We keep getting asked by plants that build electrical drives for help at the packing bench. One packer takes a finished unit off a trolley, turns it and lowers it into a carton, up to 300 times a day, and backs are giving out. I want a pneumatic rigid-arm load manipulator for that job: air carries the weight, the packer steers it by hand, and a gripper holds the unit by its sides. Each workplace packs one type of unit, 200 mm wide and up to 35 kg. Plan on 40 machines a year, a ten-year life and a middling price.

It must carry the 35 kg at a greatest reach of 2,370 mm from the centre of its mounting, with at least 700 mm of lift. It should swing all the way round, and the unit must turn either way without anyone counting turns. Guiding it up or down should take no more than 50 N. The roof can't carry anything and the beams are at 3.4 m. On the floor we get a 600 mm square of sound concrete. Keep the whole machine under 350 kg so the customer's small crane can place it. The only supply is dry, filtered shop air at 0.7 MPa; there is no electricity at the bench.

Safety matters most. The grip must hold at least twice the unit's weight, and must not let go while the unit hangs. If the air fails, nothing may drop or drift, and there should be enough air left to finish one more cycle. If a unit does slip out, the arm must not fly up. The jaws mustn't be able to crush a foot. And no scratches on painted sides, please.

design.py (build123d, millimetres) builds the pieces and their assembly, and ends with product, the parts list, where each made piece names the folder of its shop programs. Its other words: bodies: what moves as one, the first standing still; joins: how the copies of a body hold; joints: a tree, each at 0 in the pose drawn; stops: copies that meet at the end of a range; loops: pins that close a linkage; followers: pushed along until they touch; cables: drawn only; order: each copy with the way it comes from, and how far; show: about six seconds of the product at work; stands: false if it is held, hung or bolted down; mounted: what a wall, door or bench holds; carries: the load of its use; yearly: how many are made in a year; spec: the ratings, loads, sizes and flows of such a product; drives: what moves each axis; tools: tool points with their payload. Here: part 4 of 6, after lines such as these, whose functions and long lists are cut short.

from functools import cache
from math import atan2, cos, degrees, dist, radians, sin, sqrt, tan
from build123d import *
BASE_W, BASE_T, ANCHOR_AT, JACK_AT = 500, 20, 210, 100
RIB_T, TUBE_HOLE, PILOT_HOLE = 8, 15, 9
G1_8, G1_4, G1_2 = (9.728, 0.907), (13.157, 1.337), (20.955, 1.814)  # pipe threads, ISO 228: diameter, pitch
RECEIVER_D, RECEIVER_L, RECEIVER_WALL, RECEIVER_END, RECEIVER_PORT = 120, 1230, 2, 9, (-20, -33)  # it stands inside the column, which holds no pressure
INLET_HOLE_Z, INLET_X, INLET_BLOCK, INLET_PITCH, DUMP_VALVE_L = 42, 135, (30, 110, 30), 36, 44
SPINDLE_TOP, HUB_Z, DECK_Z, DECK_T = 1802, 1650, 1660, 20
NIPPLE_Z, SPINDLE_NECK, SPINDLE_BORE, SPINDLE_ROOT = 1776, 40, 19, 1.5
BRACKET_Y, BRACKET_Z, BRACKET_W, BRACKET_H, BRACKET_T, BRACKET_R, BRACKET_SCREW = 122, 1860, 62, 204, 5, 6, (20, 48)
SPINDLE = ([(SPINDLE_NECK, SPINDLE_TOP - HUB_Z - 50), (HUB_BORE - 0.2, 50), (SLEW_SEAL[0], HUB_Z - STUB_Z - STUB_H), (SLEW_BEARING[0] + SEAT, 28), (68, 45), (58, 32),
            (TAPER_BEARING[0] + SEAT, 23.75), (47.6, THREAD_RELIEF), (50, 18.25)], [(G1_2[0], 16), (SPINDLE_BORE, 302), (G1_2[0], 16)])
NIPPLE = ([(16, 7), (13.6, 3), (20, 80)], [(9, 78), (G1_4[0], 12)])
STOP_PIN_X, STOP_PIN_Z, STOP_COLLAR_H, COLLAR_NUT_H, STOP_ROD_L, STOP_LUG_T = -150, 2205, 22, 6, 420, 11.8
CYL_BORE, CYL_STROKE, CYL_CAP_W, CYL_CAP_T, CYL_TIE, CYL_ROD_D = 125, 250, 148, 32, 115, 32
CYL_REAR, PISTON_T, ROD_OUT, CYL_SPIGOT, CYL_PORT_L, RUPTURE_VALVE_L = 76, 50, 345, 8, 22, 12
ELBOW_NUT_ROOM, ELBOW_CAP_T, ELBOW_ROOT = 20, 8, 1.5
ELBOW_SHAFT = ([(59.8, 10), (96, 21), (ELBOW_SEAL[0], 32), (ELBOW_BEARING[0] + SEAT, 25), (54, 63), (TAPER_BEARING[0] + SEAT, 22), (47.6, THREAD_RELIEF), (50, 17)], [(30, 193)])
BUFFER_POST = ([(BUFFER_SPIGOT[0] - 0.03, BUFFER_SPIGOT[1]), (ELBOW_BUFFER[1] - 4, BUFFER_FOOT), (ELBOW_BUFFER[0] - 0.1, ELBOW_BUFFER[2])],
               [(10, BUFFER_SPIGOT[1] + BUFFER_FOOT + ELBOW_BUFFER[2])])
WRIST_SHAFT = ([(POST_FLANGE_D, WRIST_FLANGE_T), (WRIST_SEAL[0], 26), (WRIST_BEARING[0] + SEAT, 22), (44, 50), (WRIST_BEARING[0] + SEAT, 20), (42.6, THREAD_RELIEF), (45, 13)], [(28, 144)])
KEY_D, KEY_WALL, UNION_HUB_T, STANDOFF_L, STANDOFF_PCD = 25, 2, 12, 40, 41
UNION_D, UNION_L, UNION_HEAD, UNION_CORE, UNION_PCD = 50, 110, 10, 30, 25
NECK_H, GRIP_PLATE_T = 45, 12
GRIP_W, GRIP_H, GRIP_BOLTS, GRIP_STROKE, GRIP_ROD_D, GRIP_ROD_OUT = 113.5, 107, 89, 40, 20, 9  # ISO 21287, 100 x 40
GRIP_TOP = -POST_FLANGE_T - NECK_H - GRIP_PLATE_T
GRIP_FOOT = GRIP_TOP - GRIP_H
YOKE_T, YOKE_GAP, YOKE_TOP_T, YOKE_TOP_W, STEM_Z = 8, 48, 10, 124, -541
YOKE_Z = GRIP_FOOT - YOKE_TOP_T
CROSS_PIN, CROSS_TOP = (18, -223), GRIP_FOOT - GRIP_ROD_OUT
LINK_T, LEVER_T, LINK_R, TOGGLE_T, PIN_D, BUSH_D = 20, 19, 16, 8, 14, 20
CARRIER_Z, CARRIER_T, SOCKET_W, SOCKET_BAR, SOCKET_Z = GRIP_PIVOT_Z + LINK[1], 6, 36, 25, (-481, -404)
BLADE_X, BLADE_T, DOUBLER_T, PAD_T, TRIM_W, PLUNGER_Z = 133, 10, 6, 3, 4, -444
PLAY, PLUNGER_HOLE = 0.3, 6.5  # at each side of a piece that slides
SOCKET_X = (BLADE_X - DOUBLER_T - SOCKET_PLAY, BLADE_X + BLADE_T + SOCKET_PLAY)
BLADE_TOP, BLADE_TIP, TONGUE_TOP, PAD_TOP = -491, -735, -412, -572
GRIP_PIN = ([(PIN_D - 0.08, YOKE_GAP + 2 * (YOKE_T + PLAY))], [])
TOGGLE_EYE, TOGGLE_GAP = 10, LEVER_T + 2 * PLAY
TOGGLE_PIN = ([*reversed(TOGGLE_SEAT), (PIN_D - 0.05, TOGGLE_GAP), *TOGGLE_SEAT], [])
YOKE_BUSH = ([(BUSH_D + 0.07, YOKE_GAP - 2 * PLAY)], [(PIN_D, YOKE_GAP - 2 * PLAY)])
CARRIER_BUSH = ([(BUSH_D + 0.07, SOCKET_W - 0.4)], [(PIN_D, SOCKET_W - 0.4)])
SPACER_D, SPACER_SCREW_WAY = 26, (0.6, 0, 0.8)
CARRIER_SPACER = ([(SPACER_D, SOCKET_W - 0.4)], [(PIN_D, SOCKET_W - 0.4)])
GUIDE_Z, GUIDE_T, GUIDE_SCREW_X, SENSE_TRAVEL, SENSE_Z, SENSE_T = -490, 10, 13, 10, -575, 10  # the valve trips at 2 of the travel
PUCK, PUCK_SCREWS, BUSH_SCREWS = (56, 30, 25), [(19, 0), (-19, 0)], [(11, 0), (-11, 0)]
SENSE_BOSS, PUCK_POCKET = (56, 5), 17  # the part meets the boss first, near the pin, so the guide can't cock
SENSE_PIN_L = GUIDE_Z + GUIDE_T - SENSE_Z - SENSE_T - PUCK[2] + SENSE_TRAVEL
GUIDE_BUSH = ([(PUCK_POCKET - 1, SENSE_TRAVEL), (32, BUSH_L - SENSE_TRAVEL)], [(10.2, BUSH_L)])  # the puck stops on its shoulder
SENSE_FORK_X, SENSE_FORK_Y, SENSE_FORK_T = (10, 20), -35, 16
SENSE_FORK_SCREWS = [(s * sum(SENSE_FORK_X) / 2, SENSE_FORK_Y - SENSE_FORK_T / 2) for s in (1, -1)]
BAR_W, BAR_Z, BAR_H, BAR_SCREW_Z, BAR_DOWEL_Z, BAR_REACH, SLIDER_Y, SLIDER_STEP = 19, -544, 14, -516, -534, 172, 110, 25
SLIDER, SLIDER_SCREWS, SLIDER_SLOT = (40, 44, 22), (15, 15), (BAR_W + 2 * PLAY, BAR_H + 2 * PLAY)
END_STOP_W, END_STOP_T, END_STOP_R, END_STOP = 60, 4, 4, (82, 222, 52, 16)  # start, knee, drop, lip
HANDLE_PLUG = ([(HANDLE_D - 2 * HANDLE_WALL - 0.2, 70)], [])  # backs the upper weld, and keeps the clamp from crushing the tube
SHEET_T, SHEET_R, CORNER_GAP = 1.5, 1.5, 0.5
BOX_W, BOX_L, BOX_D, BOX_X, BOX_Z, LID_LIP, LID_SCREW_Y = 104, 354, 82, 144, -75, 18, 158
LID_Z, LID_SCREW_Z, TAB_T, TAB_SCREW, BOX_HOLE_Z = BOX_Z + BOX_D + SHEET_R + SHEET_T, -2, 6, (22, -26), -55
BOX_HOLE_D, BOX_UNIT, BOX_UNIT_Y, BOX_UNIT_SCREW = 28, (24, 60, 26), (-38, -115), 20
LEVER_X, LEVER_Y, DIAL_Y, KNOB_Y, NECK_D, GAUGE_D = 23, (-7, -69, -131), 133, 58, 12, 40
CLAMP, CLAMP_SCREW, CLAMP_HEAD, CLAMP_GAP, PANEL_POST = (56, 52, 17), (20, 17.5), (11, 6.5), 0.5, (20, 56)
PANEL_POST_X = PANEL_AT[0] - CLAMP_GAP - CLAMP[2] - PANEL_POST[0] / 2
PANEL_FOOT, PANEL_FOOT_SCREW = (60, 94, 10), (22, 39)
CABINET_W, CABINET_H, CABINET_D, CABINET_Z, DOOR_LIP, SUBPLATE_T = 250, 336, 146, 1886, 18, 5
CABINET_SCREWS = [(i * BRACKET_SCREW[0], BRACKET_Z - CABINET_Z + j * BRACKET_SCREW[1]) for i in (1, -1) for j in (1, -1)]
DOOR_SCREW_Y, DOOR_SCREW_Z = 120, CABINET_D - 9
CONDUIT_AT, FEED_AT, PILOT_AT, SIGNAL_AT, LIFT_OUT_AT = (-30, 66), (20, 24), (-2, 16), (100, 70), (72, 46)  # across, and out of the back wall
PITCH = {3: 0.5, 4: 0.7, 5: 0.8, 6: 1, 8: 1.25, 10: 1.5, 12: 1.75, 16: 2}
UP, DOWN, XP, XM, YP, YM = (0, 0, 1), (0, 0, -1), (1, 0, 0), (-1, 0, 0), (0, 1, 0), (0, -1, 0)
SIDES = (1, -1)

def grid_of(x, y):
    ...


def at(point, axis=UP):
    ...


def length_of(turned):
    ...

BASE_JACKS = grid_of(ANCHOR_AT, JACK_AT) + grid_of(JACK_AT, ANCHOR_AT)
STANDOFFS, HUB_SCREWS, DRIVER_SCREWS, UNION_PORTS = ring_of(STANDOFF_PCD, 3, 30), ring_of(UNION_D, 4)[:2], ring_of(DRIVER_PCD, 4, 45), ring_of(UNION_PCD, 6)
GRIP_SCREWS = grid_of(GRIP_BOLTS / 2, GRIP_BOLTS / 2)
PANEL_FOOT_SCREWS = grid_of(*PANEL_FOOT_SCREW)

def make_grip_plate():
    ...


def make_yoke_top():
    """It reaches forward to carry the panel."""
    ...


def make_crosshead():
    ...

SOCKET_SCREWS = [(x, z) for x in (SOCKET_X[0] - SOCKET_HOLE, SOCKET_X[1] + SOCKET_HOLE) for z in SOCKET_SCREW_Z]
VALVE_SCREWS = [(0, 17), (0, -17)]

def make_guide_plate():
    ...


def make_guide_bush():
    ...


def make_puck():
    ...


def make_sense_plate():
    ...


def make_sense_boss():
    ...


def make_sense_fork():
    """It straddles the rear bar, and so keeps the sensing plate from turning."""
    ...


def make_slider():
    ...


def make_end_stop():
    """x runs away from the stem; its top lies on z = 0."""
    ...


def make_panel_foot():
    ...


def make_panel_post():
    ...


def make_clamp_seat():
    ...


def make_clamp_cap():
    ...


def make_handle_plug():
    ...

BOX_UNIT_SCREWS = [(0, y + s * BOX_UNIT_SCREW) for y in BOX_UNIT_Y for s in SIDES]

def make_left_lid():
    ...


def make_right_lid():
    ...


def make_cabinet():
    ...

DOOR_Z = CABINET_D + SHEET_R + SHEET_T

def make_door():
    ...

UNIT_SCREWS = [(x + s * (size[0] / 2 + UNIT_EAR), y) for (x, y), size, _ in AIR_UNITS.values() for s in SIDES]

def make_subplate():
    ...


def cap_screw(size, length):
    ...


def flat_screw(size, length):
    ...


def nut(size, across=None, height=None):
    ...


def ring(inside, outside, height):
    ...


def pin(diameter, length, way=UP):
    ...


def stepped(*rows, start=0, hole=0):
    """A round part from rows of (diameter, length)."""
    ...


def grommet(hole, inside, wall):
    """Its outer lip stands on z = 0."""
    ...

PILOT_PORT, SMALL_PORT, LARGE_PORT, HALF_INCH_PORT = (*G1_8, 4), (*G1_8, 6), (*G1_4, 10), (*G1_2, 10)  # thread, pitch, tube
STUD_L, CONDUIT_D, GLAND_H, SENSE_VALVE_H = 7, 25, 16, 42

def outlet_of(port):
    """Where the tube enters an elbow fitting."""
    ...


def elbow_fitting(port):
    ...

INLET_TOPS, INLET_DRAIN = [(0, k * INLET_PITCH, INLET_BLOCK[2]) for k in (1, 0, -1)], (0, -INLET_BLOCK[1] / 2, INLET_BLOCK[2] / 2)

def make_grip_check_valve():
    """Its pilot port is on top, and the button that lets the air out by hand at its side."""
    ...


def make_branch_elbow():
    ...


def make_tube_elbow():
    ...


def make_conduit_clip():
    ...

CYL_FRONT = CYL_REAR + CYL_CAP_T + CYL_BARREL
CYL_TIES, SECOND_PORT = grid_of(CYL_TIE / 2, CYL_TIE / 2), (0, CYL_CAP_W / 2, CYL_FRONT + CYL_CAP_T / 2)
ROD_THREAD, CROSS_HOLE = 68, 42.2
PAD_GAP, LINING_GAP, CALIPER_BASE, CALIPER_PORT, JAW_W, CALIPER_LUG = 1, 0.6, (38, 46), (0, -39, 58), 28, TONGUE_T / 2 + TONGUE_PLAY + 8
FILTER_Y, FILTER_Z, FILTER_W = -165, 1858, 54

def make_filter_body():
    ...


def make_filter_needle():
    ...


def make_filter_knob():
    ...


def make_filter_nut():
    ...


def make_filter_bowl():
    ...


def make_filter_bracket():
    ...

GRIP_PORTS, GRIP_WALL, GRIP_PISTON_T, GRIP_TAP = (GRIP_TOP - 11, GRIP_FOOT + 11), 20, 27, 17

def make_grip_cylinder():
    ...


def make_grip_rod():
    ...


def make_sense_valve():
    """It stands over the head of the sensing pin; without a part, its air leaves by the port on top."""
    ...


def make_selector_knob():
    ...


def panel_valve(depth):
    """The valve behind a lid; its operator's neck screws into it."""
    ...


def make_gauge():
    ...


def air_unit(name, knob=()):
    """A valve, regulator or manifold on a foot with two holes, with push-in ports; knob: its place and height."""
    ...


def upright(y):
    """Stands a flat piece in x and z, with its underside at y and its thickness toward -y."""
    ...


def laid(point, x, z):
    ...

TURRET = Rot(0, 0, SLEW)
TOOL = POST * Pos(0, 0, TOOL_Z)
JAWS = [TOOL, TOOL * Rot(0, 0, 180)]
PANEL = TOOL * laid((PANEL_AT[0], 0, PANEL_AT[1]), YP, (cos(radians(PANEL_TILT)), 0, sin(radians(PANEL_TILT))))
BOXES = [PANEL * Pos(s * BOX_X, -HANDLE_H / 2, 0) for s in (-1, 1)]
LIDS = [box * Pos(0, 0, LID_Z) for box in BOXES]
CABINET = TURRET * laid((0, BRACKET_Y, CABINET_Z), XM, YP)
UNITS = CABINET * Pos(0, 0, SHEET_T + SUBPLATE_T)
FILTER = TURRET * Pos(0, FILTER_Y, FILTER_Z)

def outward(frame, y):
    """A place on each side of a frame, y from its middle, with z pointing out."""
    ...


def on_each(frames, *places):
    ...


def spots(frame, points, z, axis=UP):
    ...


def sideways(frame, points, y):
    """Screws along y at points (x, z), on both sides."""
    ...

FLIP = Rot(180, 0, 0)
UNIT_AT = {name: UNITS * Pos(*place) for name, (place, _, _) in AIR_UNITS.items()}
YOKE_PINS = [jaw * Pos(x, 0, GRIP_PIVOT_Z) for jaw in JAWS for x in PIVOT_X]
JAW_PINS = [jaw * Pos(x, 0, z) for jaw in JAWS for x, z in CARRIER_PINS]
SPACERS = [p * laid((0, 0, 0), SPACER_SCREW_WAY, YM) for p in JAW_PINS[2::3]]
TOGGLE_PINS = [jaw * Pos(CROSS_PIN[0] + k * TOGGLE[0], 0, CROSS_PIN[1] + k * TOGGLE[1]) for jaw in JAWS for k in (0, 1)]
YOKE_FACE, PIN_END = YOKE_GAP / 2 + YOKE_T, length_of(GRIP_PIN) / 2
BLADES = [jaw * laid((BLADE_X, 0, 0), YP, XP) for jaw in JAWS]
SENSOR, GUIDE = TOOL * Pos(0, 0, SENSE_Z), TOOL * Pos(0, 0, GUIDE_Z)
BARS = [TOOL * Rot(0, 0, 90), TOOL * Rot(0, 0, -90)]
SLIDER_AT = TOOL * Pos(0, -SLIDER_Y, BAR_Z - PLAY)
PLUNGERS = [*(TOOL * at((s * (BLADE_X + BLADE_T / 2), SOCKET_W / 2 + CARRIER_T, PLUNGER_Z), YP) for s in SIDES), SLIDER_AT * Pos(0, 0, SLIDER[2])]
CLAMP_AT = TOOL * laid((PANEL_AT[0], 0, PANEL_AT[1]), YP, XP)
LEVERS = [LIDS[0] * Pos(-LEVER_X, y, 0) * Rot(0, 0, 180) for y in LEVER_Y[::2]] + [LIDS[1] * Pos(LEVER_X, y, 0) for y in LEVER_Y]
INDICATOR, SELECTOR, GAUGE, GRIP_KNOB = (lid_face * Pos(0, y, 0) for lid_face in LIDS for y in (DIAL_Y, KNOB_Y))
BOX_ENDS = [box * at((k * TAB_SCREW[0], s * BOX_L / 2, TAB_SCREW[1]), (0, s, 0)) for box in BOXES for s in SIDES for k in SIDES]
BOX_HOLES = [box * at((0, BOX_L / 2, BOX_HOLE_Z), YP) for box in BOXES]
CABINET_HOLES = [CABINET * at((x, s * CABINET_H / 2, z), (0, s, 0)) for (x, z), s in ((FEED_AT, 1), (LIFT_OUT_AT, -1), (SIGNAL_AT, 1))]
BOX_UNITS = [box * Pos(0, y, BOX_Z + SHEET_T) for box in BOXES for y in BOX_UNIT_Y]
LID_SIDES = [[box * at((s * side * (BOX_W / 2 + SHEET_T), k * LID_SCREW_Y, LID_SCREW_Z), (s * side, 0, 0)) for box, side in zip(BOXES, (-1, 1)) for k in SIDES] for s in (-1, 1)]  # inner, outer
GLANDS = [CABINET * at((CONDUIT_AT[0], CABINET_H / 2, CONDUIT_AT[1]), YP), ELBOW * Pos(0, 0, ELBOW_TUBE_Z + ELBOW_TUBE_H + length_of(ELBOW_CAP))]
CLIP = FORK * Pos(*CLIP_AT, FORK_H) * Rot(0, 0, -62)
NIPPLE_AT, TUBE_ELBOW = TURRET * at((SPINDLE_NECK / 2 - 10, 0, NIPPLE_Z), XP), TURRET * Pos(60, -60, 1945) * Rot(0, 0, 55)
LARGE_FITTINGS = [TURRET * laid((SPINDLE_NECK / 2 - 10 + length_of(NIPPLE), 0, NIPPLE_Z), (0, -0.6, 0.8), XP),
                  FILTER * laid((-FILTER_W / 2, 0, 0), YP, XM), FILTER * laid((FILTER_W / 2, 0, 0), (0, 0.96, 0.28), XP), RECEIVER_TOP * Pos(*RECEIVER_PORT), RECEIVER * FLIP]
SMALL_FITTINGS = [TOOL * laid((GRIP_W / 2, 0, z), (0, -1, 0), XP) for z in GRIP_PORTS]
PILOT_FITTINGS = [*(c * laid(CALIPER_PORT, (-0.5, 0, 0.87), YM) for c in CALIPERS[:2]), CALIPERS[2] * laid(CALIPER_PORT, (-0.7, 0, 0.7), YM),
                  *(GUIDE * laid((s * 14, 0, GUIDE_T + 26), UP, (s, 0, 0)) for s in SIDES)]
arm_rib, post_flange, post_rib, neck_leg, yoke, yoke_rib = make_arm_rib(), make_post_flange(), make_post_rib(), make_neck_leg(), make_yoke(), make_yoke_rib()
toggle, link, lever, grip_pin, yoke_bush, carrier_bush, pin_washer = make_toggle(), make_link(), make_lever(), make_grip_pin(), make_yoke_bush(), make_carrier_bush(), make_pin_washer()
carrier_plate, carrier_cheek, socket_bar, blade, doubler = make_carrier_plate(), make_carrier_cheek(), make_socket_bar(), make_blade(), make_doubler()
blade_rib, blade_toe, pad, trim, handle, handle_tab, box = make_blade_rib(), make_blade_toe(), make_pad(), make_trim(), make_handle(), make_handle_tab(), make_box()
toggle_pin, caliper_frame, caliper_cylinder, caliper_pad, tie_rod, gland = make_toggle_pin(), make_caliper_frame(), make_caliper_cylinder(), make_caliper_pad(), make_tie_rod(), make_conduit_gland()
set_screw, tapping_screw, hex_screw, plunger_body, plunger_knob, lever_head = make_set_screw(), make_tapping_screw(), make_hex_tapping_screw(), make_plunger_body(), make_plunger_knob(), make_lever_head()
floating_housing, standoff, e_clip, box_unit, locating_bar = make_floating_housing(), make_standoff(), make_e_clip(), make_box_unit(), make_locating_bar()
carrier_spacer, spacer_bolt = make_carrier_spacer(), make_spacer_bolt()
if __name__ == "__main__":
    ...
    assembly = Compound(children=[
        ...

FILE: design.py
        TOOL * Pos(0, 0, GRIP_TOP) * make_grip_plate(),  # Grip plate
        TOOL * make_grip_cylinder(),  # Grip cylinder
        TOOL * make_grip_rod(),  # Grip rod
        *[p * cap_screw(10, 25) for p in spots(TOOL, GRIP_SCREWS, GRIP_TOP + GRIP_PLATE_T) + spots(TOOL, GRIP_SCREWS, YOKE_Z, DOWN)],  # Grip screw
        TOOL * Pos(0, 0, YOKE_Z) * make_yoke_top(),  # Yoke top
        *[p * upright(YOKE_FACE) * yoke for p in JAWS],  # Yoke
        *[TOOL * laid((x - s * 2.5, s * YOKE_FACE, YOKE_Z), (0, s, 0), (s, 0, 0)) * yoke_rib for s in SIDES for x in (-28, 28)],  # Yoke rib
        TOOL * upright(LEVER_T / 2) * make_crosshead(),  # Crosshead
        TOOL * at((0, 0, CROSS_PIN[1] - 13), DOWN) * cap_screw(12, 70),  # Crosshead screw
        *[p * upright(y) * toggle for p in TOGGLE_PINS[::2] for y in (-TOGGLE_GAP / 2, TOGGLE_GAP / 2 + TOGGLE_T)],  # Toggle
        *[p * upright(length_of(TOGGLE_PIN) / 2) * toggle_pin for p in TOGGLE_PINS],  # Toggle pin
        *[p * upright(y) * Rot(0, 0, 90) * e_clip for p in TOGGLE_PINS for y in (-TOGGLE_GAP / 2 - TOGGLE_T - PLAY, TOGGLE_GAP / 2 + TOGGLE_T + PLAY + 1)],  # Toggle clip
        *[p * upright(LINK_T / 2) * link for p in YOKE_PINS[::2]],  # Link
        *[p * upright(LEVER_T / 2) * lever for p in YOKE_PINS[1::2]],  # Lever
        *[p * upright(length_of(YOKE_BUSH) / 2) * yoke_bush for p in YOKE_PINS],  # Yoke bush
        *[p * upright(length_of(CARRIER_BUSH) / 2) * carrier_bush for p in JAW_PINS[:2] + JAW_PINS[3:5]],  # Carrier bush
        *[p * Pos(0, 0, -length_of(CARRIER_SPACER) / 2) * carrier_spacer for p in SPACERS],  # Carrier spacer
        *[p * at((GRIP_PIN[0][0][0] / 2 + 25, 0, 0), XP) * spacer_bolt for p in SPACERS],  # Spacer bolt
        *[p * at((SPACER_D / 2, 0, 0), XP) * nut(6) for p in SPACERS],  # Spacer nut
        *[p * upright(PIN_END) * grip_pin for p in YOKE_PINS + JAW_PINS],  # Grip pin
        *[p * pin_washer for place in YOKE_PINS for p in outward(place, PIN_END)],  # Pin washer
        *[p * cap_screw(8, 16) for place in YOKE_PINS for p in outward(place, PIN_END + 3)],  # Yoke screw
        *[p * ring(8.4, 24, 2) for place in JAW_PINS for p in outward(place, PIN_END)],  # Carrier washer
        *[p * cap_screw(8, 16) for place in JAW_PINS for p in outward(place, PIN_END + 2)],  # Carrier screw
        *[p * carrier_plate for p in on_each(JAWS, upright(-SOCKET_W / 2), upright(YOKE_GAP / 2))],  # Carrier plate
        *[p * carrier_cheek for p in on_each(JAWS, upright(-YOKE_GAP / 2), upright(YOKE_FACE))],  # Carrier cheek
        *[p * socket_bar for p in on_each(JAWS, *(Pos(x, 0, 0) * Rot(0, 0, a) * upright(SOCKET_W / 2) for x, a in zip(SOCKET_X, (180, 0))))],  # Socket bar
        *[p * cap_screw(8, 20) for jaw in JAWS for p in sideways(jaw, SOCKET_SCREWS, YOKE_GAP / 2)],  # Socket screw
        *[p * blade for p in BLADES],  # Blade
        *[p * Pos(0, 0, -DOUBLER_T) * doubler for p in BLADES],  # Doubler
        *[p * Pos(BLADE_X + BLADE_T, 0, 0) * upright(BLADE_T / 2) * blade_rib for p in JAWS],  # Blade rib
        *[p * Pos(BLADE_X, 0, BLADE_TIP - 3) * blade_toe for p in JAWS],  # Blade toe
        *[p * pad for p in on_each(BLADES, Pos(0, 0, -PAD_T), Pos(0, 0, BLADE_T))],  # Pad
        *[p * trim for p in on_each(BLADES, Pos(0, 0, 0), Pos(0, 0, BLADE_T) * Rot(0, 180, 0))],  # Trim
        *[p * plunger_body for p in PLUNGERS],  # Index plunger
        *[p * plunger_knob for p in PLUNGERS],  # Plunger knob
        GUIDE * make_guide_plate(),  # Guide plate
        *[p * cap_screw(4, 16) for p in sideways(GUIDE, [(s * GUIDE_SCREW_X, GUIDE_T / 2) for s in SIDES], YOKE_FACE)],  # Guide screw
        GUIDE * Pos(0, 0, -length_of(GUIDE_BUSH)) * make_guide_bush(),  # Guide bush
        *[p * flat_screw(4, 20) for p in spots(GUIDE, BUSH_SCREWS, GUIDE_T)],  # Bush screw
        GUIDE * Pos(0, 0, GUIDE_T) * stepped((8, 13), (10, SENSE_PIN_L), (16, 7), start=-SENSE_PIN_L - 13),  # Sense pin
        GUIDE * Pos(0, 0, GUIDE_T) * make_sense_valve(),  # Sense valve
        GUIDE * Pos(0, 0, GUIDE_T + 7) * pin(6, 18),  # Sense valve stem
        *[p * cap_screw(4, 12) for p in spots(GUIDE, VALVE_SCREWS, GUIDE_T + 4)],  # Valve screw
        SENSOR * Pos(0, 0, SENSE_T) * make_puck(),  # Puck
        SENSOR * Pos(0, 0, SENSE_T + PUCK[2] - SENSE_TRAVEL) * stepped((9, 13), start=-13, hole=8),  # Puck insert
        SENSOR * Pos(0, 0, SENSE_T) * upright(SENSE_FORK_Y) * make_sense_fork(),  # Sense fork
        *[p * flat_screw(4, 20) for p in spots(SENSOR, SENSE_FORK_SCREWS, 0, DOWN)],  # Sense fork screw
        SENSOR * make_sense_plate(),  # Sense plate
        SENSOR * Pos(0, 0, -SENSE_BOSS[1]) * make_sense_boss(),  # Sense boss
        *[p * flat_screw(5, 30) for p in spots(SENSOR, PUCK_SCREWS, -SENSE_BOSS[1], DOWN)],  # Sense screw
        *[p * upright(BAR_W / 2) * locating_bar for p in BARS],  # Locating bar
        *[p * at((YOKE_FACE + 12, 0, BAR_SCREW_Z), XP) * cap_screw(6, 20) for p in BARS],  # Bar screw
        *[p * at((YOKE_GAP / 2, 0, BAR_DOWEL_Z), XP) * pin(4, 14) for p in BARS],  # Bar dowel
        SLIDER_AT * make_slider(),  # Slider
        BARS[1] * Pos(0, 0, BAR_Z - PLAY) * make_end_stop(),  # End stop
        *[p * cap_screw(4, 12) for p in spots(SLIDER_AT, grid_of(*SLIDER_SCREWS), -END_STOP_T, DOWN)],  # Slider screw
        TOOL * Pos(PANEL_POST_X, 0, GRIP_FOOT) * make_panel_foot(),  # Panel foot
        TOOL * Pos(PANEL_POST_X, 0, GRIP_FOOT + PANEL_FOOT[2]) * make_panel_post(),  # Panel post
        *[p * cap_screw(6, 20) for p in spots(TOOL * Pos(PANEL_POST_X, 0, 0), PANEL_FOOT_SCREWS, GRIP_FOOT + PANEL_FOOT[2])],  # Foot screw
        CLAMP_AT * FLIP * Pos(0, 0, CLAMP_GAP) * make_clamp_seat(),  # Clamp seat
        CLAMP_AT * Pos(0, 0, CLAMP_GAP) * make_clamp_cap(),  # Clamp cap
        *[p * cap_screw(6, 25) for p in spots(CLAMP_AT, grid_of(*CLAMP_SCREW), CLAMP_GAP + CLAMP[2] - CLAMP_HEAD[1])],  # Clamp screw
        *[PANEL * Rot(0, turn_over, 0) * handle for turn_over in (180, 0)],  # Handle
        PANEL * at((-length_of(HANDLE_PLUG) / 2, 0, 0), XP) * make_handle_plug(),  # Handle plug
        *[p * handle_tab for p in on_each(BOXES, upright(BOX_L / 2 + TAB_T), upright(-BOX_L / 2))],  # Handle tab
        *[p * Pos(0, 0, BOX_Z) * box for p in BOXES],  # Box
        *[p * FLIP * Pos(0, 0, SHEET_T) * stepped((6.4, 0.9), (8.7, 2), start=-0.9, hole=5) for p in BOX_ENDS],  # Clinch nut
        *[p * Pos(0, 0, TAB_T) * cap_screw(5, 12) for p in BOX_ENDS],  # Tab screw
        *[p * grommet(BOX_HOLE_D, 23, SHEET_T) for p in BOX_HOLES],  # Grommet
        BOX_UNITS[0] * box_unit,  # Grip valve
        BOX_UNITS[1] * box_unit,  # Lock valve
        BOX_UNITS[2] * box_unit,  # Box manifold
        BOX_UNITS[3] * box_unit,  # Load relay
        *[p * cap_screw(4, 8) for frame in BOXES for p in spots(frame, BOX_UNIT_SCREWS, BOX_Z, DOWN)],  # Box screw
        LIDS[0] * make_left_lid(),  # Left lid
        LIDS[1] * make_right_lid(),  # Right lid
        *[p * tapping_screw for p in LID_SIDES[0]],  # Lid screw
        *[p * hex_screw for p in LID_SIDES[1]],  # Lid bolt
        *[p * lever_head for p in LEVERS],  # Thumb lever
        INDICATOR * stepped((NECK_D, SHEET_T + 8), (24, 5), start=-SHEET_T - 8),  # Indicator bezel
        INDICATOR * stepped((15, 5), (10, 2), start=5),  # Indicator lens
        SELECTOR * stepped((NECK_D, SHEET_T + 8), (38, 8), start=-SHEET_T - 8),  # Selector bezel
        SELECTOR * Rot(0, 0, -20) * make_selector_knob(),  # Selector knob
        GRIP_KNOB * stepped((NECK_D, SHEET_T + 8), (19, 5), (7, 12), (24, 12), start=-SHEET_T - 8),  # Pressure knob
        *[p * Pos(0, 0, -SHEET_T) * panel_valve(36) for p in LEVERS],  # Push valve
        SELECTOR * Pos(0, 0, -SHEET_T) * panel_valve(36),  # Latching valve
        INDICATOR * Pos(0, 0, -SHEET_T) * panel_valve(36),  # Indicator body
        GRIP_KNOB * Pos(0, 0, -SHEET_T) * panel_valve(52),  # Grip regulator
        GAUGE * make_gauge(),  # Gauge
        GAUGE * Pos(0, 0, 2) * ring(5, 43, 1),  # Gauge dial
        GAUGE * Pos(0, 0, -SHEET_T - 6) * ring(GAUGE_D, 50, 6),  # Gauge nut
        FILTER * make_filter_body(),  # Filter body
        FILTER * make_filter_bowl(),  # Filter bowl
        FILTER * make_filter_knob(),  # Filter knob
        FILTER * make_filter_nut(),  # Filter nut
        FILTER * make_filter_needle(),  # Filter needle
        FILTER * stepped((40, 3), (22, 9), start=-82),  # Filter baffle
        FILTER * make_filter_bracket(),  # Filter bracket
        *[TURRET * at((s * BRACKET_SCREW[0], -BRACKET_Y - 2, BRACKET_Z + BRACKET_SCREW[1]), YM) * cap_screw(5, 8) for s in SIDES],  # Filter screw
        CABINET * make_cabinet(),  # Cabinet
        CABINET * Pos(0, 0, SHEET_T) * make_subplate(),  # Subplate
        *[p * cap_screw(5, 12) for p in spots(UNITS, CABINET_SCREWS, 0)],  # Cabinet screw
        UNIT_AT["manifold"] * air_unit("manifold"),  # Manifold
        UNIT_AT["booster"] * air_unit("booster"),  # Booster
        UNIT_AT["blocker"] * air_unit("blocker"),  # Blocking valve
        *[UNIT_AT[name] * air_unit("empty", (0, 30)) for name in ("empty", "loaded")],  # Balance regulator
        UNIT_AT["load"] * air_unit("load"),  # Load valve
        UNIT_AT["timer"] * air_unit("timer", (12.5, 14)),  # Release timer
        UNIT_AT["alarm"] * air_unit("alarm", (0, 14)),  # Alarm valve
        UNIT_AT["creep"] * air_unit("creep"),  # Creep valve
        UNIT_AT["hold"] * air_unit("hold"),  # Hold valve
        UNIT_AT["weigh"] * air_unit("weigh", (12.5, 14)),  # Weigh valve
        UNIT_AT["shuttle"] * air_unit("shuttle"),  # Shuttle valve
        UNIT_AT["park"] * air_unit("park"),  # Park valve
        *[UNIT_AT[name] * air_unit("brakes") for name in ("brakes", "raise", "lower")],  # Tee block
        *[p * cap_screw(4, 8) for p in spots(UNITS, UNIT_SCREWS, 4)],  # Unit screw
        CABINET * Pos(0, 0, DOOR_Z) * FLIP * make_door(),  # Door

        *[CABINET * at((s * (CABINET_W / 2 + SHEET_T), k * DOOR_SCREW_Y, DOOR_SCREW_Z), (s, 0, 0)) * tapping_screw for s in SIDES for k in SIDES],  # Door screw
        *[p * grommet(TUBE_HOLE, 10.4, SHEET_T) for p in CABINET_HOLES],  # Cabinet grommet
        CABINET * at((PILOT_AT[0], CABINET_H / 2, PILOT_AT[1]), YP) * grommet(PILOT_HOLE, 4.4, SHEET_T),  # Pilot grommet
        *[p * gland for p in GLANDS],  # Conduit gland
        GLANDS[0] * Pos(0, 0, -SHEET_T - 5) * nut(32, 38, 5),  # Gland nut
        CLIP * make_conduit_clip(),  # Conduit clip
        CLIP * Pos(0, 0, 1.5) * cap_screw(6, 12),  # Clip screw
        *[p * elbow_fitting(LARGE_PORT) for p in LARGE_FITTINGS],  # Large elbow
        SMALL_FITTINGS[0] * make_grip_check_valve(),  # Grip check valve
        SMALL_FITTINGS[1] * make_branch_elbow(),  # Small elbow
        *[p * elbow_fitting(PILOT_PORT) for p in PILOT_FITTINGS],  # Pilot elbow
        TUBE_ELBOW * make_tube_elbow(),  # Tube elbow
    ])


def spot(frame, x=0, y=0, z=0):
    return [round(v, 3) for v in (frame * Pos(x, y, z)).position]


def way(frame, direction=UP):
    return [round(v, 6) for v in ((frame * Pos(direction)).position - frame.position).normalized()]


def some(name, *numbers):
    return [f"{name}-{n}" for n in numbers]


def run(name, last, first=1, step=1):
    return some(name, *range(first, last + 1, step))


def ones(*names):
    return [f"{name}-1" for name in names]


def joined(how, first, others):
    return [[first, other, how] for other in others]


def paired(how, firsts, seconds):
    return [[a, b, how] for a, b in zip(firsts, seconds)]


def made(material, finish, *names, **more):
    return {name: {"folder": name.lower().replace(" ", "_"), "material": material, "finish": finish, **more} for name in names}


def bought(what, finish, *names, **more):
    return {name: {"bought": what, "finish": finish, **more} for name in names}


def thread(male, d, pitch, start, end):
    return {"male": male, "d": d, "pitch": pitch, "from": list(start), "to": list(end)}


def axial(male, d, pitch, z0, z1):
    return thread(male, d, pitch, (0, 0, z0), (0, 0, z1))


def port(sizes, point, inward, depth=8):
    return thread(False, sizes[0], sizes[1], point, [p + depth * w for p, w in zip(point, inward)])


def put(copies, frame=Pos(), direction=UP, travel=60, **more):
    return {"put": [copies] if isinstance(copies, str) else copies, "from": way(frame, direction), "travel": travel, **more}


def singly(copies, frame=Pos(), direction=UP, travel=60):
    return [put(copy, frame, direction, travel) for copy in copies]


def each(copies, frames, direction=UP, travel=60):
    return [put(copy, frame, direction, travel) for copy, frame in zip(copies, frames)]


def both(name, count, frame, travel=60, first=1):
    """The first half of the copies comes from -y, the second from +y."""
    half = first + count // 2
    return [put(run(name, half - 1, first), frame, YM, travel), put(run(name, first + count - 1, half), frame, YP, travel)]


def alternate(name, last, frame, travel=60, first=1):
    """Odd copies come from -y, even ones from +y."""
    return [put(run(name, last, first, 2), frame, YM, travel), put(run(name, last, first + 1, 2), frame, YP, travel)]


def group(name, first, *steps):
    return {"group": name, "steps": [{"put": [first] if isinstance(first, str) else first}, *steps]}


def hinge(name, on, moves, frame, axis=UP, **more):
    return {"name": name, "type": "hinge", "on": on, "moves": moves, "at": spot(frame), "axis": way(frame, axis), **more}


def slide(name, on, moves, frame, axis, span, **more):
    return {"name": name, "type": "slide", "on": on, "moves": moves, "at": spot(frame), "axis": way(frame, axis), "range": [round(v, 2) for v in span], **more}


def loop(a, b, frame):
    return {"between": [a, b], "at": spot(frame), "axis": way(frame, YP)}


def tube(d, finish, *stops):
    """Each stop: body, frame, point, direction."""
    return {"d": d, "finish": finish, "through": [[body, spot(frame, *point), way(frame, direction)] for body, frame, point, direction in stops]}


def plugged(body, fitting, sizes, leaving):
    return (body, fitting, outlet_of(sizes), XP if leaving else XM)


S235, S355, C45, DC01, ALUMINIUM = "mild steel S235", "structural steel S355", "steel C45", "steel DC01", "aluminium 6061-T6"
YELLOW, ZINC, BLACK, BLUE = "#f2cf16 paint", "zinc steel", "blackened steel", "#1673d2 plastic"
LIFT_CYLINDER = "tie-rod air cylinder 125 x 250, low friction, extended rod, rear clevis, gauge port in the head, 1 MPa"
CALIPER = "disc brake caliper, spring-applied 1,270 N, released by an air cylinder of 63 bore from 0.5 MPa, 1 MPa"
FILTER_UNIT = "filter-regulator G1/4, 5 micron, with gauge and bracket"
GRIP_CYLINDER = "compact air cylinder ISO 21287 100 x 40, double acting, 1 MPa"
SENSE_VALVE, PLUNGER = "5/2 plunger air valve, spring return, trips at 2 mm, 8 mm overtravel", "index plunger M12 x 1.5, pin 6"
SLEW_UNION, WRIST_UNION = "rotary push-in fitting G1/2, tube 10, ball bearing, 1 MPa", "seven-way rotary air union 50 x 110, push-in ports in both ends, one tube 8 and six 4, 1 MPa"
LIMIT_VALVE = "3/2 roller plunger air valve, normally open, spring return, trips at 1 mm, 2 mm overtravel, tube 4"
NECK, NECK_SEAT = [axial(True, NECK_D, 1, 0, -SHEET_T - 8)], [axial(False, NECK_D, 1, 0, -10)]
BOX_UNIT_THREADS = [port((4, PITCH[4]), (0, s * BOX_UNIT_SCREW, 0), UP, 9) for s in SIDES]
# Socket screws are class 12.9. Those without a lock nut go in with medium thread locker, and pipe threads and the nipple with sealant.
SCREWS = {"M16x50": ["Base jack"], "M12x70": ["Crosshead screw"], "M12x60": ["Flange bolt"], "M12x45": ["Flange jack"], "M12x40": ["Stop bolt"],
          "M12x25": ["Arm screw"], "M10x35": ["Trunnion screw", "Block screw"], "M10x30": ["Arm jack"], "M10x25": ["Crown screw", "Grip screw", "Elbow stop screw"],
          "M8x40": ["Caliper bolt"], "M8x30": ["Drum screw", "Tool bolt"],
          "M8x20": ["Tail screw", "Socket screw", "Elbow disc screw"], "M8x16": ["Yoke screw", "Carrier screw"], "M6x25": ["Clamp screw"],
          "M6x20": ["Bar screw", "Foot screw"], "M6x16": ["Housing screw"], "M6x12": ["Clip screw"], "M5x12": ["Tab screw", "Cabinet screw"], "M5x10": ["Cover screw"], "M5x8": ["Filter screw"],
          "M4x16": ["Guide screw", "Cap screw"], "M4x12": ["Retainer screw", "Valve screw", "Slider screw"], "M4x8": ["Unit screw", "Box screw", "Tee screw"],
          "M5x40": ["Inlet screw"], "M4x40": ["Limit screw"], "M4x20": ["Hub screw"], "M3x12": ["Driver screw"], "M3x8": ["Wrist cap screw"]}


def top_thread(turned, pitch):
    d, length = turned[0][-1]
    return axial(True, d, pitch, length_of(turned), length_of(turned) - length)


pieces = {
    **made(S235, YELLOW, "Base plate", threads=[thread(False, 16, 2, (x, y, BASE_T), (x, y, 0)) for x, y in BASE_JACKS]),
    **made(S235, YELLOW, "Column", "Gusset", "Column flange", "Column rib", "Stub flange", "Stub tube", "Stub rib", "Stub collar", "Deck", "Turret tube", "Lower hub",
           "Union key", "Crown", "Cylinder lug", "Bracket", "Slew cover", "Fork foot", "Fork cheek", "Fork tie", "Fork top", "Stop lug", "Boom arm", "Boss", "Tail plate", "Head cheek",
           "Head plate", "Head back", "Head tie", "Elbow tube", "Swing arm", "Swing end", "Arm rib", "Wrist tube", "Wrist cap", "Post",
           "Post flange", "Post rib", "Neck flange", "Neck leg", "Grip plate", "Yoke top", "Yoke", "Yoke rib", "Panel foot", "Panel post", "Clamp seat", "Clamp cap"),
    **made(S355, YELLOW, "Slew tongue", "Elbow tongue", "Wrist tongue", "Arm flange", "Stop horn"),
    **made(S355, YELLOW, "Spindle", threads=[top_thread(SPINDLE, 1.5), axial(False, *G1_2, 0, 16), axial(False, *G1_2, length_of(SPINDLE), length_of(SPINDLE) - 16),
                                             port((16, 1.5), (SPINDLE_NECK / 2, 0, SPINDLE_TOP - NIPPLE_Z), XM, 11)]),
    **made(S355, ZINC, "Elbow shaft", threads=[top_thread(ELBOW_SHAFT, 1.5)]),
    **made(C45, ZINC, "Wrist shaft", threads=[top_thread(WRIST_SHAFT, 1.5)]),
    **made(C45, BLACK, "Buffer post", threads=[axial(False, 10, 1.5, 0, length_of(BUFFER_POST))]),
    **made(S235, ZINC, "Slew disc", "Elbow flange", "Drum", "Pivot housing", "Floating housing", "Tail washer", "Rod block", "Swivel", "Crosshead", "Toggle", "Locating bar", "Carrier spacer"),
    **made(S355, ZINC, "End stop", "Elbow disc"), **made(C45, ZINC, "Trunnion"),
    **made(C45, "steel", "Pivot shaft", "Tail pin", "Grip pin", "Toggle pin"),
    **made(S235, BLACK, "Retainer", "Tail spacer", "Elbow stop", "Pin washer"), **made(ALUMINIUM, "#202020 aluminium", "Socket bar"),
    **made(S235, BLACK, "Stop collar", threads=[axial(False, 12, 1.75, 0, STOP_COLLAR_H)]),
    **made(S355, "nickel", "Link", "Lever", "Carrier plate", "Carrier cheek", "Blade", "Doubler", "Blade rib", "Blade toe"),
    **made(S235, YELLOW, "Nipple", threads=[axial(True, 16, 1.5, 0, 7), axial(False, *G1_4, length_of(NIPPLE), length_of(NIPPLE) - 12)]),
    **made("phosphor bronze", "bronze", "Yoke bush", "Carrier bush"),
    **made(ALUMINIUM, YELLOW, "Elbow cap", threads=[axial(False, 32, 1.5, ELBOW_CAP_T, 0)]),
    **made(ALUMINIUM, "aluminium", "Guide plate", "Slider", "Subplate", "Union hub"),
    **made("acetal (POM)", "#ddd5b0 plastic", "Guide bush", "Puck"),
    **made("acetal (POM)", "black plastic", "Sense plate", "Sense fork", "Sense boss", "Union driver"),
    **made("rubber", "#9a5a22 rubber", "Pad"),
    **made("rubber", "black rubber", "Trim"),
    **made(S235, "#f1efe4 paint", "Handle", "Handle tab", "Handle plug"),
    **made(DC01, YELLOW, "Box", "Left lid", "Right lid"),
    **made(DC01, "#b9b9a0 paint", "Cabinet", "Door"),
    **{name: {"bought": f"ISO4762 {size}", "finish": BLACK} for size, names in SCREWS.items() for name in names},
    **bought("ISO4762 M10x25", YELLOW, "Cheek screw"), **bought("ISO4762 M6x25", YELLOW, "Tie screw", "Top screw"),
    **bought("ISO10642 M6x20", BLACK, "Slew disc screw"), **bought("ISO10642 M5x30", BLACK, "Sense screw"),
    **bought("ISO10642 M4x20", BLACK, "Bush screw", "Sense fork screw"),
    **bought("INSERT M8x13", "brass", "Puck insert"), **bought("DIN6799 8", BLACK, "Toggle clip"),
    **bought("ISO4026 M6x10", BLACK, "Set screw"), **bought("TAPPING 3.5x9.5", ZINC, "Lid screw", "Door screw"), **bought("CLINCH M5", ZINC, "Clinch nut"),
    **bought("ISO4032 M16", ZINC, "Anchor nut"), **bought("ISO4032 M16", BLACK, "Base jack nut"), **bought("ISO4032 M10", BLACK, "Arm jack nut"),
    **bought("ISO4032 M12", BLACK, "Flange nut", "Flange jack nut", "Stop rod nut"), **bought("ISO7040 M12", ZINC, "Stop bolt nut"), **bought("ISO4032 M8", BLACK, "Tool nut"),
    **bought("ISO7040 M8", BLACK, "Caliper nut"), **bought("ISO4035 M12", ZINC, "Collar nut"), **bought("ISO4017 M6x25", ZINC, "Spacer bolt"), **bought("ISO4032 M6", ZINC, "Spacer nut"),
    **bought("ISO7089 M16", ZINC, "Anchor washer"), **bought("washer ISO 7092 12", BLACK, "Arm washer", material="steel"), **bought("washer ISO 7093 8", ZINC, "Carrier washer", material="steel"),
    **bought("ROD M16x50", ZINC, "Anchor stud"), **bought(f"ROD M12x{STOP_ROD_L}", ZINC, "Stop rod"), **bought("ROD M8x80", BLACK, "Tool stud"),
    **bought("ISO2338 8x20", "steel", "Elbow disc dowel"), **bought("ISO2338 6x24", "steel", "Cheek dowel"), **bought("ISO2338 4x14", "steel", "Bar dowel"),
    **bought("hexagon tapping screw ISO 1479 ST3.5 x 9.5", BLACK, "Lid bolt", material="steel", threads=[axial(True, 3.5, -1.3, 0, -9.5)]),
    **bought("polyurethane buffer 38 x 13 x 16, 90 Shore A", "black rubber", "Boom buffer", material="TPU"), **bought("washer ISO 7093 12", BLACK, "Buffer washer", material="steel"),
    **bought("polyurethane buffer 38 x 20 x 12, 90 Shore A", "black rubber", "Elbow buffer", material="TPU"),
    **bought("tapered roller bearing 32015, 75 x 115 x 25", "steel", "Slew cone", "Slew cup", material="steel", grams=450),
    **bought("tapered roller bearing 30210, 50 x 90 x 21.75", "steel", "Taper cone", "Taper cup", material="steel", grams=270),
    **bought("tapered roller bearing 32011, 55 x 90 x 23", "steel", "Elbow cone", "Elbow cup", material="steel", grams=280),
    **bought("tapered roller bearing 32009, 45 x 75 x 20", "steel", "Wrist cone", "Wrist cup", material="steel", grams=170),
    **bought("ball bearing 6206-2Z, 30 x 62 x 16", "steel", "Pivot inner ring", "Pivot outer ring", material="steel", grams=100),
    **bought("BEARING 6004", "steel", "Tail inner ring", "Tail outer ring"),
    **bought("shaft seal 90 x 120 x 12", "black rubber", "Slew seal", material="rubber NBR"), **bought("shaft seal 63 x 90 x 10", "black rubber", "Elbow seal", material="rubber NBR"),
    **bought("shaft seal 55 x 75 x 8", "black rubber", "Wrist seal", material="rubber NBR"),
    **bought("lock nut KM10", "steel", "Lock nut", material="steel", threads=[axial(False, 50, 1.5, 0, 11)]), **bought("tab washer MB10", "steel", "Tab washer", material="steel"),
    **bought("lock nut KM9", "steel", "Wrist nut", material="steel", threads=[axial(False, 45, 1.5, 0, 10)]), **bought("tab washer MB9", "steel", "Wrist washer", material="steel"),
    **bought("circlip DIN 471 30 x 1.5", BLACK, "Shaft circlip", material="spring steel", flexible=True),
    **bought("circlip DIN 472 62 x 2", BLACK, "Bore circlip", material="spring steel", flexible=True),
    **bought("thin nut M27 x 2", BLACK, "Rod nut", material="steel", threads=[axial(False, 27, 2, 0, 13.5)]),
    **bought("clevis DIN 71752 G 12 x 24", ZINC, "Stop clevis", material="steel", threads=[axial(False, 12, 1.75, 48, 24)]),
    **bought("clevis pin 25 x 98 with cross holes", "steel", "Clevis pin", material="steel"), **bought("ISO2338 4x35", "steel", "Cross pin"),
    **bought(f"shoulder screw ISO 7379 10 x {SENSE_PIN_L}", BLACK, "Sense pin", material="steel", threads=[axial(True, 8, 1.25, -SENSE_PIN_L, -SENSE_PIN_L - 13)]),
    **bought(LIFT_CYLINDER, "black paint", "Cylinder foot", material="aluminium", grams=2900,
             threads=[port(HALF_INCH_PORT, (-CYL_CAP_W / 2, 0, CYL_REAR + CYL_CAP_T / 2), XP, CYL_PORT_L), *(port((12, 1.75), (x, y, CYL_REAR + CYL_CAP_T), DOWN, CYL_CAP_T) for x, y in CYL_TIES)]),
    **bought(LIFT_CYLINDER, "black paint", "Cylinder head", material="aluminium", grams=1900,
             threads=[port(HALF_INCH_PORT, (-CYL_CAP_W / 2, 0, CYL_FRONT + CYL_CAP_T / 2), XP, CYL_PORT_L), port(G1_8, SECOND_PORT, YM)]),
    **bought(LIFT_CYLINDER, "#b3b08c paint", "Cylinder barrel", material="aluminium", grams=1560),
    **bought(LIFT_CYLINDER, ZINC, "Tie rod", material="steel", grams=370, threads=[axial(True, 12, 1.75, CYL_REAR, CYL_REAR + CYL_CAP_T + 6)]),
    **bought(LIFT_CYLINDER, "bronze", "Rod bush", material="bronze"), **bought(LIFT_CYLINDER, "black rubber", "Rod seal", "Piston seal", material="rubber NBR"),
    **bought(LIFT_CYLINDER, "white plastic", "Guide ring", material="acetal (POM)"),
    **bought(LIFT_CYLINDER, "chrome", "Piston rod", material="steel", grams=4000, threads=[axial(True, 27, 2, PISTON_T + ROD_OUT, PISTON_T + ROD_OUT + ROD_THREAD)]),
    **bought("two-way flow control elbow G1/2 with lock nut, tube 10", "black plastic", "Speed valve", material="brass", threads=[axial(True, *HALF_INCH_PORT[:2], 0, -STUD_L)]),
    **bought("breather G1/2 with one-way throttle, metering out", BLACK, "Breather", material="bronze", threads=[axial(True, *HALF_INCH_PORT[:2], 0, -STUD_L)]),
    **bought("hose rupture valve insert G1/2, shuts at 650 l/min, bleed 1.6", "brass", "Rupture valve", material="brass", threads=[axial(True, *G1_2, 0, RUPTURE_VALVE_L)]),
    **bought("3/2 adjustable pressure valve G1/8, normally open, tube 4", "black plastic", "Set down valve", material="aluminium", grams=60, threads=[axial(True, *G1_8, 0, -STUD_L)]),
    **bought("screw plug DIN 908 G1/2 with seal", ZINC, "Spindle plug", material="steel", threads=[axial(True, *G1_2, 0, -10)]),
    **bought(SLEW_UNION, "nickel", "Spindle fitting", material="brass", threads=[axial(True, *G1_2, 0, -10)]), **bought(SLEW_UNION, "nickel", "Spindle swivel", material="brass"),
    **bought(WRIST_UNION, "aluminium", "Union housing", material="aluminium", threads=[port((3, PITCH[3]), (x, y, -UNION_L), UP) for x, y in DRIVER_SCREWS]),
    **bought(WRIST_UNION, "steel", "Union core", material="steel", grams=450, threads=[port((4, PITCH[4]), (x, y, 0), DOWN) for x, y in STANDOFFS]),
    **bought("hexagon standoff M4 x 40, male and female", ZINC, "Standoff", material="steel", threads=[axial(True, 4, PITCH[4], 0, -6), axial(False, 4, PITCH[4], STANDOFF_L, STANDOFF_L - 10)]),
    **bought("aluminium air receiver 12.8 l, 120 x 1230, EN 286-1, 1.1 MPa, two G1/4", "aluminium", "Receiver", material="aluminium",
             threads=[port(G1_4, (0, 0, 0), UP, RECEIVER_END), port(G1_4, (*RECEIVER_PORT, RECEIVER_L), DOWN, RECEIVER_END)]),
    **bought("rubber buffer 20 x 40", "black rubber", "Receiver foot", material="rubber"), **bought("self-adhesive EPDM foam strip 30 x 6", "black rubber", "Receiver band", material="foam"),
    **bought("manifold block, four G1/4 and one tube 10", "aluminium", "Inlet block", material="aluminium", threads=[*(port(G1_4, p, DOWN) for p in INLET_TOPS), port(G1_4, INLET_DRAIN, YP)]),
    **bought(LIMIT_VALVE, "black paint", "Limit valve", material="zinc", grams=70), **bought(LIMIT_VALVE, "steel", "Limit roller", material="steel"),
    **bought("3/2 lockable shut-off and dump valve G1/4", "nickel", "Dump valve", material="brass", threads=[axial(True, *G1_4, 0, -STUD_L), port(G1_4, (0, 0, DUMP_VALVE_L), DOWN, 10)]),
    **bought("safety valve G1/4, sealed at 0.8 MPa, 1,500 l/min", "brass", "Safety valve", material="brass", threads=[axial(True, *G1_4, 0, -STUD_L)]),
    **bought("pressure gauge 40, G1/4, 1 MPa", "black plastic", "Column gauge", material="ABS", grams=70, threads=[axial(True, *G1_4, 0, -STUD_L)]),
    **bought("push-in elbow G1/4 with check valve, tube 10", "black plastic", "Inlet valve", material="PBT-GF30", grams=40, threads=[axial(True, *G1_4, 0, -STUD_L)]),
    **bought("drain cock G1/4", "brass", "Drain cock", material="brass", threads=[axial(True, *G1_4, 0, -STUD_L)]),
    **bought("push-in tee, tube 4, with fixing hole", "black plastic", "Arm tee", material="PBT-GF30"),
    **bought("push-in union elbow, tube 4", "black plastic", "Tube elbow", material="PBT-GF30"),
    **bought("push-in elbow G1/4, tube 10", "black plastic", "Large elbow", material="PBT-GF30", grams=35, threads=[axial(True, *LARGE_PORT[:2], 0, -STUD_L)]),
    **bought("pilot-operated check valve G1/8 with manual release, tubes 6 and 4", "black plastic", "Grip check valve", material="brass", grams=35, threads=[axial(True, *G1_8, 0, -STUD_L)]),
    **bought("push-in branch elbow G1/8, tubes 6 and 4", "black plastic", "Small elbow", material="PBT-GF30", grams=14, threads=[axial(True, *SMALL_PORT[:2], 0, -STUD_L)]),
    **bought("push-in elbow G1/8, tube 4", "black plastic", "Pilot elbow", material="PBT-GF30", grams=10, threads=[axial(True, *PILOT_PORT[:2], 0, -STUD_L)]),
    **bought(CALIPER, "#9c9f9c paint", "Caliper frame", material="aluminium", grams=650),
    **bought(CALIPER, "#d2d2cf paint", "Caliper cylinder", material="aluminium", grams=380, threads=[port(SMALL_PORT, CALIPER_PORT, YP)]),
    **bought(CALIPER, "dark grey plastic", "Caliper pad", material="steel", grams=110), **bought(CALIPER, "dark grey plastic", "Disc lining", "Drum lining", material="bakelite", grams=10),
    **bought(CALIPER, "brass", "Caliper vent", material="brass"), **bought(CALIPER, BLACK, "Lining adjuster", material="steel"),
    **bought(GRIP_CYLINDER, "#d4d4d4 paint", "Grip cylinder", material="aluminium", grams=2300,
             threads=[*(port((10, 1.5), (x, y, z), w, GRIP_TAP) for x, y in GRIP_SCREWS for z, w in ((GRIP_TOP, DOWN), (GRIP_FOOT, UP))), *(port(SMALL_PORT, (GRIP_W / 2, 0, z), XM) for z in GRIP_PORTS)]),
    **bought(GRIP_CYLINDER, "chrome", "Grip rod", material="steel", grams=700, threads=[axial(False, 12, 1.75, CROSS_TOP, CROSS_TOP + 20)]),
    **bought(PLUNGER, "chrome", "Index plunger", material="steel", threads=[axial(True, 12, 1.5, 0, -6)]), **bought(PLUNGER, "black plastic", "Plunger knob", material="PA6"),
    **bought(SENSE_VALVE, "black paint", "Sense valve", material="zinc", grams=95, threads=[port(PILOT_PORT, (s * 14, 0, 26), (-s, 0, 0)) for s in SIDES]),
    **bought(SENSE_VALVE, "steel", "Sense valve stem", material="steel"),
    **bought("thumb lever operator M12 x 1", "#dcdcd8 paint", "Thumb lever", material="zinc", threads=NECK),
    **bought("air indicator M12 x 1, red", "white plastic", "Indicator bezel", material="ABS", threads=NECK), **bought("air indicator M12 x 1, red", "#d8302a plastic", "Indicator lens", material="PC"),
    **bought("two-way selector operator M12 x 1", "#d8d6c8 plastic", "Selector bezel", material="ABS", threads=NECK),
    **bought("two-way selector operator M12 x 1", "#e0301e plastic", "Selector knob", material="ABS"),
    **bought("regulator bonnet with knob M12 x 1", "#a9a9a6 plastic", "Pressure knob", material="acetal (POM)", threads=NECK),
    **bought("3/2 panel air valve, spring return, tube 4", "grey plastic", "Push valve", material="PBT-GF30", grams=45, threads=NECK_SEAT),
    **bought("5/2 panel air valve, latching, for two supplies, tube 4", "grey plastic", "Latching valve", material="PBT-GF30", grams=45, threads=NECK_SEAT),
    **bought("air indicator body, tube 4", "grey plastic", "Indicator body", material="PBT-GF30", grams=30, threads=NECK_SEAT),
    **bought("5/2 air valve, double pilot, detented, tubes 6 and 4", "#d8d6c8 paint", "Grip valve", material="aluminium", grams=100, threads=BOX_UNIT_THREADS),
    **bought("push-in manifold with two galleries: tube 8 to one 6 and one 4, and five tubes 4", "aluminium", "Box manifold", material="aluminium", grams=80, threads=BOX_UNIT_THREADS),
    **bought("3/2 air relay, normally shut, opens at 0.21 MPa of pilot, tube 4", "#d8d6c8 paint", "Load relay", material="aluminium", grams=80, threads=BOX_UNIT_THREADS),
    **bought("3/2 self-holding pressure valve with set pilot, falls back under 0.55 MPa, two inlet ports, tube 4", "#d8d6c8 paint", "Lock valve", material="aluminium", grams=100, threads=BOX_UNIT_THREADS),
    **bought("miniature air regulator 0.02 to 0.25 MPa", "grey plastic", "Grip regulator", material="aluminium", grams=80, threads=NECK_SEAT),
    **bought("panel pressure gauge 40, 0.4 MPa", "black plastic", "Gauge", material="ABS", grams=70, threads=[axial(True, GAUGE_D, 1.5, 0, -14)]),
    **bought("panel pressure gauge 40, 0.4 MPa", "white plastic", "Gauge dial", material="ABS"),
    **bought("panel nut M40 x 1.5", "black plastic", "Gauge nut", material="PA6", threads=[axial(False, GAUGE_D, 1.5, 0, 6)]),
    **bought("grommet 28 x 23", "black rubber", "Grommet", material="rubber"), **bought("grommet 15 x 10, for 1.5 sheet", "black rubber", "Cabinet grommet", material="rubber"),
    **bought("tube end bush 21 x 18.5", "black rubber", "Wrist grommet", material="rubber"), **bought("grommet 40 x 35, for 3 plate", "black rubber", "Arm grommet", material="rubber"),
    **bought("grommet 9 x 4", "black rubber", "Pilot grommet", material="rubber"), **bought("grommet 15 x 10, for 6 plate", "black rubber", "Column grommet", material="rubber"),
    **bought(FILTER_UNIT, "#e4e2da paint", "Filter body", material="aluminium", grams=330, threads=[port(LARGE_PORT, (s * FILTER_W / 2, 0, 0), (-s, 0, 0), 10) for s in SIDES]),
    **bought(FILTER_UNIT, "clear", "Filter bowl", material="PC"), **bought(FILTER_UNIT, "#9a9896 plastic", "Filter knob", material="acetal (POM)"),
    **bought(FILTER_UNIT, ZINC, "Filter bracket", material="steel"), **bought(FILTER_UNIT, "#e4e2da plastic", "Filter nut", material="acetal (POM)"),
    **bought(FILTER_UNIT, "black plastic", "Filter needle", "Filter baffle", material="acetal (POM)"),
    **bought("push-in manifold, tube 10 through, one 8 and four 4", "aluminium", "Manifold", material="aluminium", grams=180),
    **bought("push-in junction block, four tubes 4", "black plastic", "Tee block", material="PBT-GF30"),
    **bought("precision air regulator 0.01 to 0.6 MPa, relieving, two outlets", "#d8d6c8 paint", "Balance regulator", material="aluminium", grams=140),
    **bought("3/2 selector valve, double pilot, detented, switches at 0.15 MPa, tube 4", "#d8d6c8 paint", "Load valve", material="aluminium", grams=120),
    **bought("pneumatic on-delay valve, normally shut, 0 to 3 s, two outlets, tube 4", "#d8d6c8 paint", "Release timer", material="aluminium", grams=150),
    **bought("3/2 adjustable pressure valve, normally open, tube 4", "#d8d6c8 paint", "Alarm valve", material="aluminium", grams=100),
    **bought("3/2 adjustable pressure valve, normally shut, tube 4", "#d8d6c8 paint", "Weigh valve", material="aluminium", grams=100),
    **bought("5/3 air-piloted valve for two supplies, shut in the middle, with a throttle for 100 l/min, tube 4", "#d8d6c8 paint", "Creep valve", material="aluminium", grams=120),
    **bought("3/2 air-piloted valve, normally open, with two pilots (NOR), tube 4", "#d8d6c8 paint", "Hold valve", material="aluminium", grams=100),
    **bought("shuttle valve (OR), tube 4", "#d8d6c8 paint", "Shuttle valve", material="aluminium", grams=80),
    **bought("3/2 air-piloted valve, normally shut, with a 0.2 bleed in its pilot, tube 4", "#d8d6c8 paint", "Park valve", material="aluminium", grams=100),
    **bought("2/2 air-piloted blocking valve, normally shut, with manual override, tube 10", "#d8d6c8 paint", "Blocking valve", material="aluminium", grams=150),
    **bought("volume booster 1:1, relieving, tube 10", "#d8d6c8 paint", "Booster", material="aluminium", grams=500),
    **bought("conduit gland M32 x 1.5", "black plastic", "Conduit gland", material="PA6", threads=[axial(True, 32, 1.5, 0, -8)]),
    **bought("gland nut M32 x 1.5", "black plastic", "Gland nut", material="PA6", threads=[axial(False, 32, 1.5, 0, 5)]),
    **bought("conduit clip 25", "black plastic", "Conduit clip", material="PA6"),
}

CYLINDER_BODY = [*ones("Cylinder foot", "Cylinder barrel", "Cylinder head", "Rod bush", "Rod seal"), *run("Tie rod", 4)]
CYLINDER_ROD = [*ones("Piston rod", "Guide ring"), *run("Piston seal", 2)]
FILTER_PARTS = ones("Filter body", "Filter bowl", "Filter knob", "Filter bracket", "Filter nut", "Filter needle", "Filter baffle")
CABINET_UNITS = [*ones("Manifold", "Booster", "Blocking valve", "Load valve", "Release timer", "Alarm valve", "Park valve", "Creep valve", "Hold valve", "Weigh valve", "Shuttle valve"),
                 *run("Balance regulator", 2), *run("Tee block", 3)]
LININGS = ["Disc lining-1", "Disc lining-2", "Drum lining-1"]
BRAKES = ("slew", "elbow", "wrist")


def caliper_body(n):
    return [f"Caliper frame-{n}", f"Caliper cylinder-{n}", f"Caliper vent-{n}", LININGS[n - 1], *ones("Lining adjuster") * (n == 1)]


def caliper_on(n):
    return [*caliper_body(n), f"Caliper bolt-{n}", f"Caliper nut-{n}", f"Pilot elbow-{n}"]


def pivots_on(n):
    """What the fork or the head holds of pivot n and the next."""
    return [*(c for name in ("Pivot housing", "Floating housing", "Bore circlip") for c in some(name, n, n + 1)), *run("Pivot outer ring", 2 * n + 2, 2 * n - 1),
            *run("Housing screw", 12 * n + 12, 12 * n - 11)]


def arm_body(n):
    sides = [2 * n - 1, 2 * n, 2 * n + 3, 2 * n + 4]
    return [f"Boom arm-{n}", *(c for name in ("Boss", "Set screw", "Pivot shaft") for c in some(name, n, n + 2)), *some("Pivot inner ring", *sides), *some("Shaft circlip", *sides)]


def jaw_body(n):
    share = lambda name, count, first=0: run(name, first + n * count, first + (n - 1) * count + 1)
    return [*(c for name in ("Blade", "Doubler", "Blade rib", "Blade toe", "Index plunger", "Plunger knob", "Carrier spacer", "Spacer bolt", "Spacer nut") for c in share(name, 1)),
            *(c for name in ("Carrier plate", "Carrier cheek", "Socket bar", "Pad", "Trim") for c in share(name, 2)),
            *share("Socket screw", 8), *share("Carrier washer", 6), *share("Carrier screw", 6), *share("Grip pin", 3, 4)]
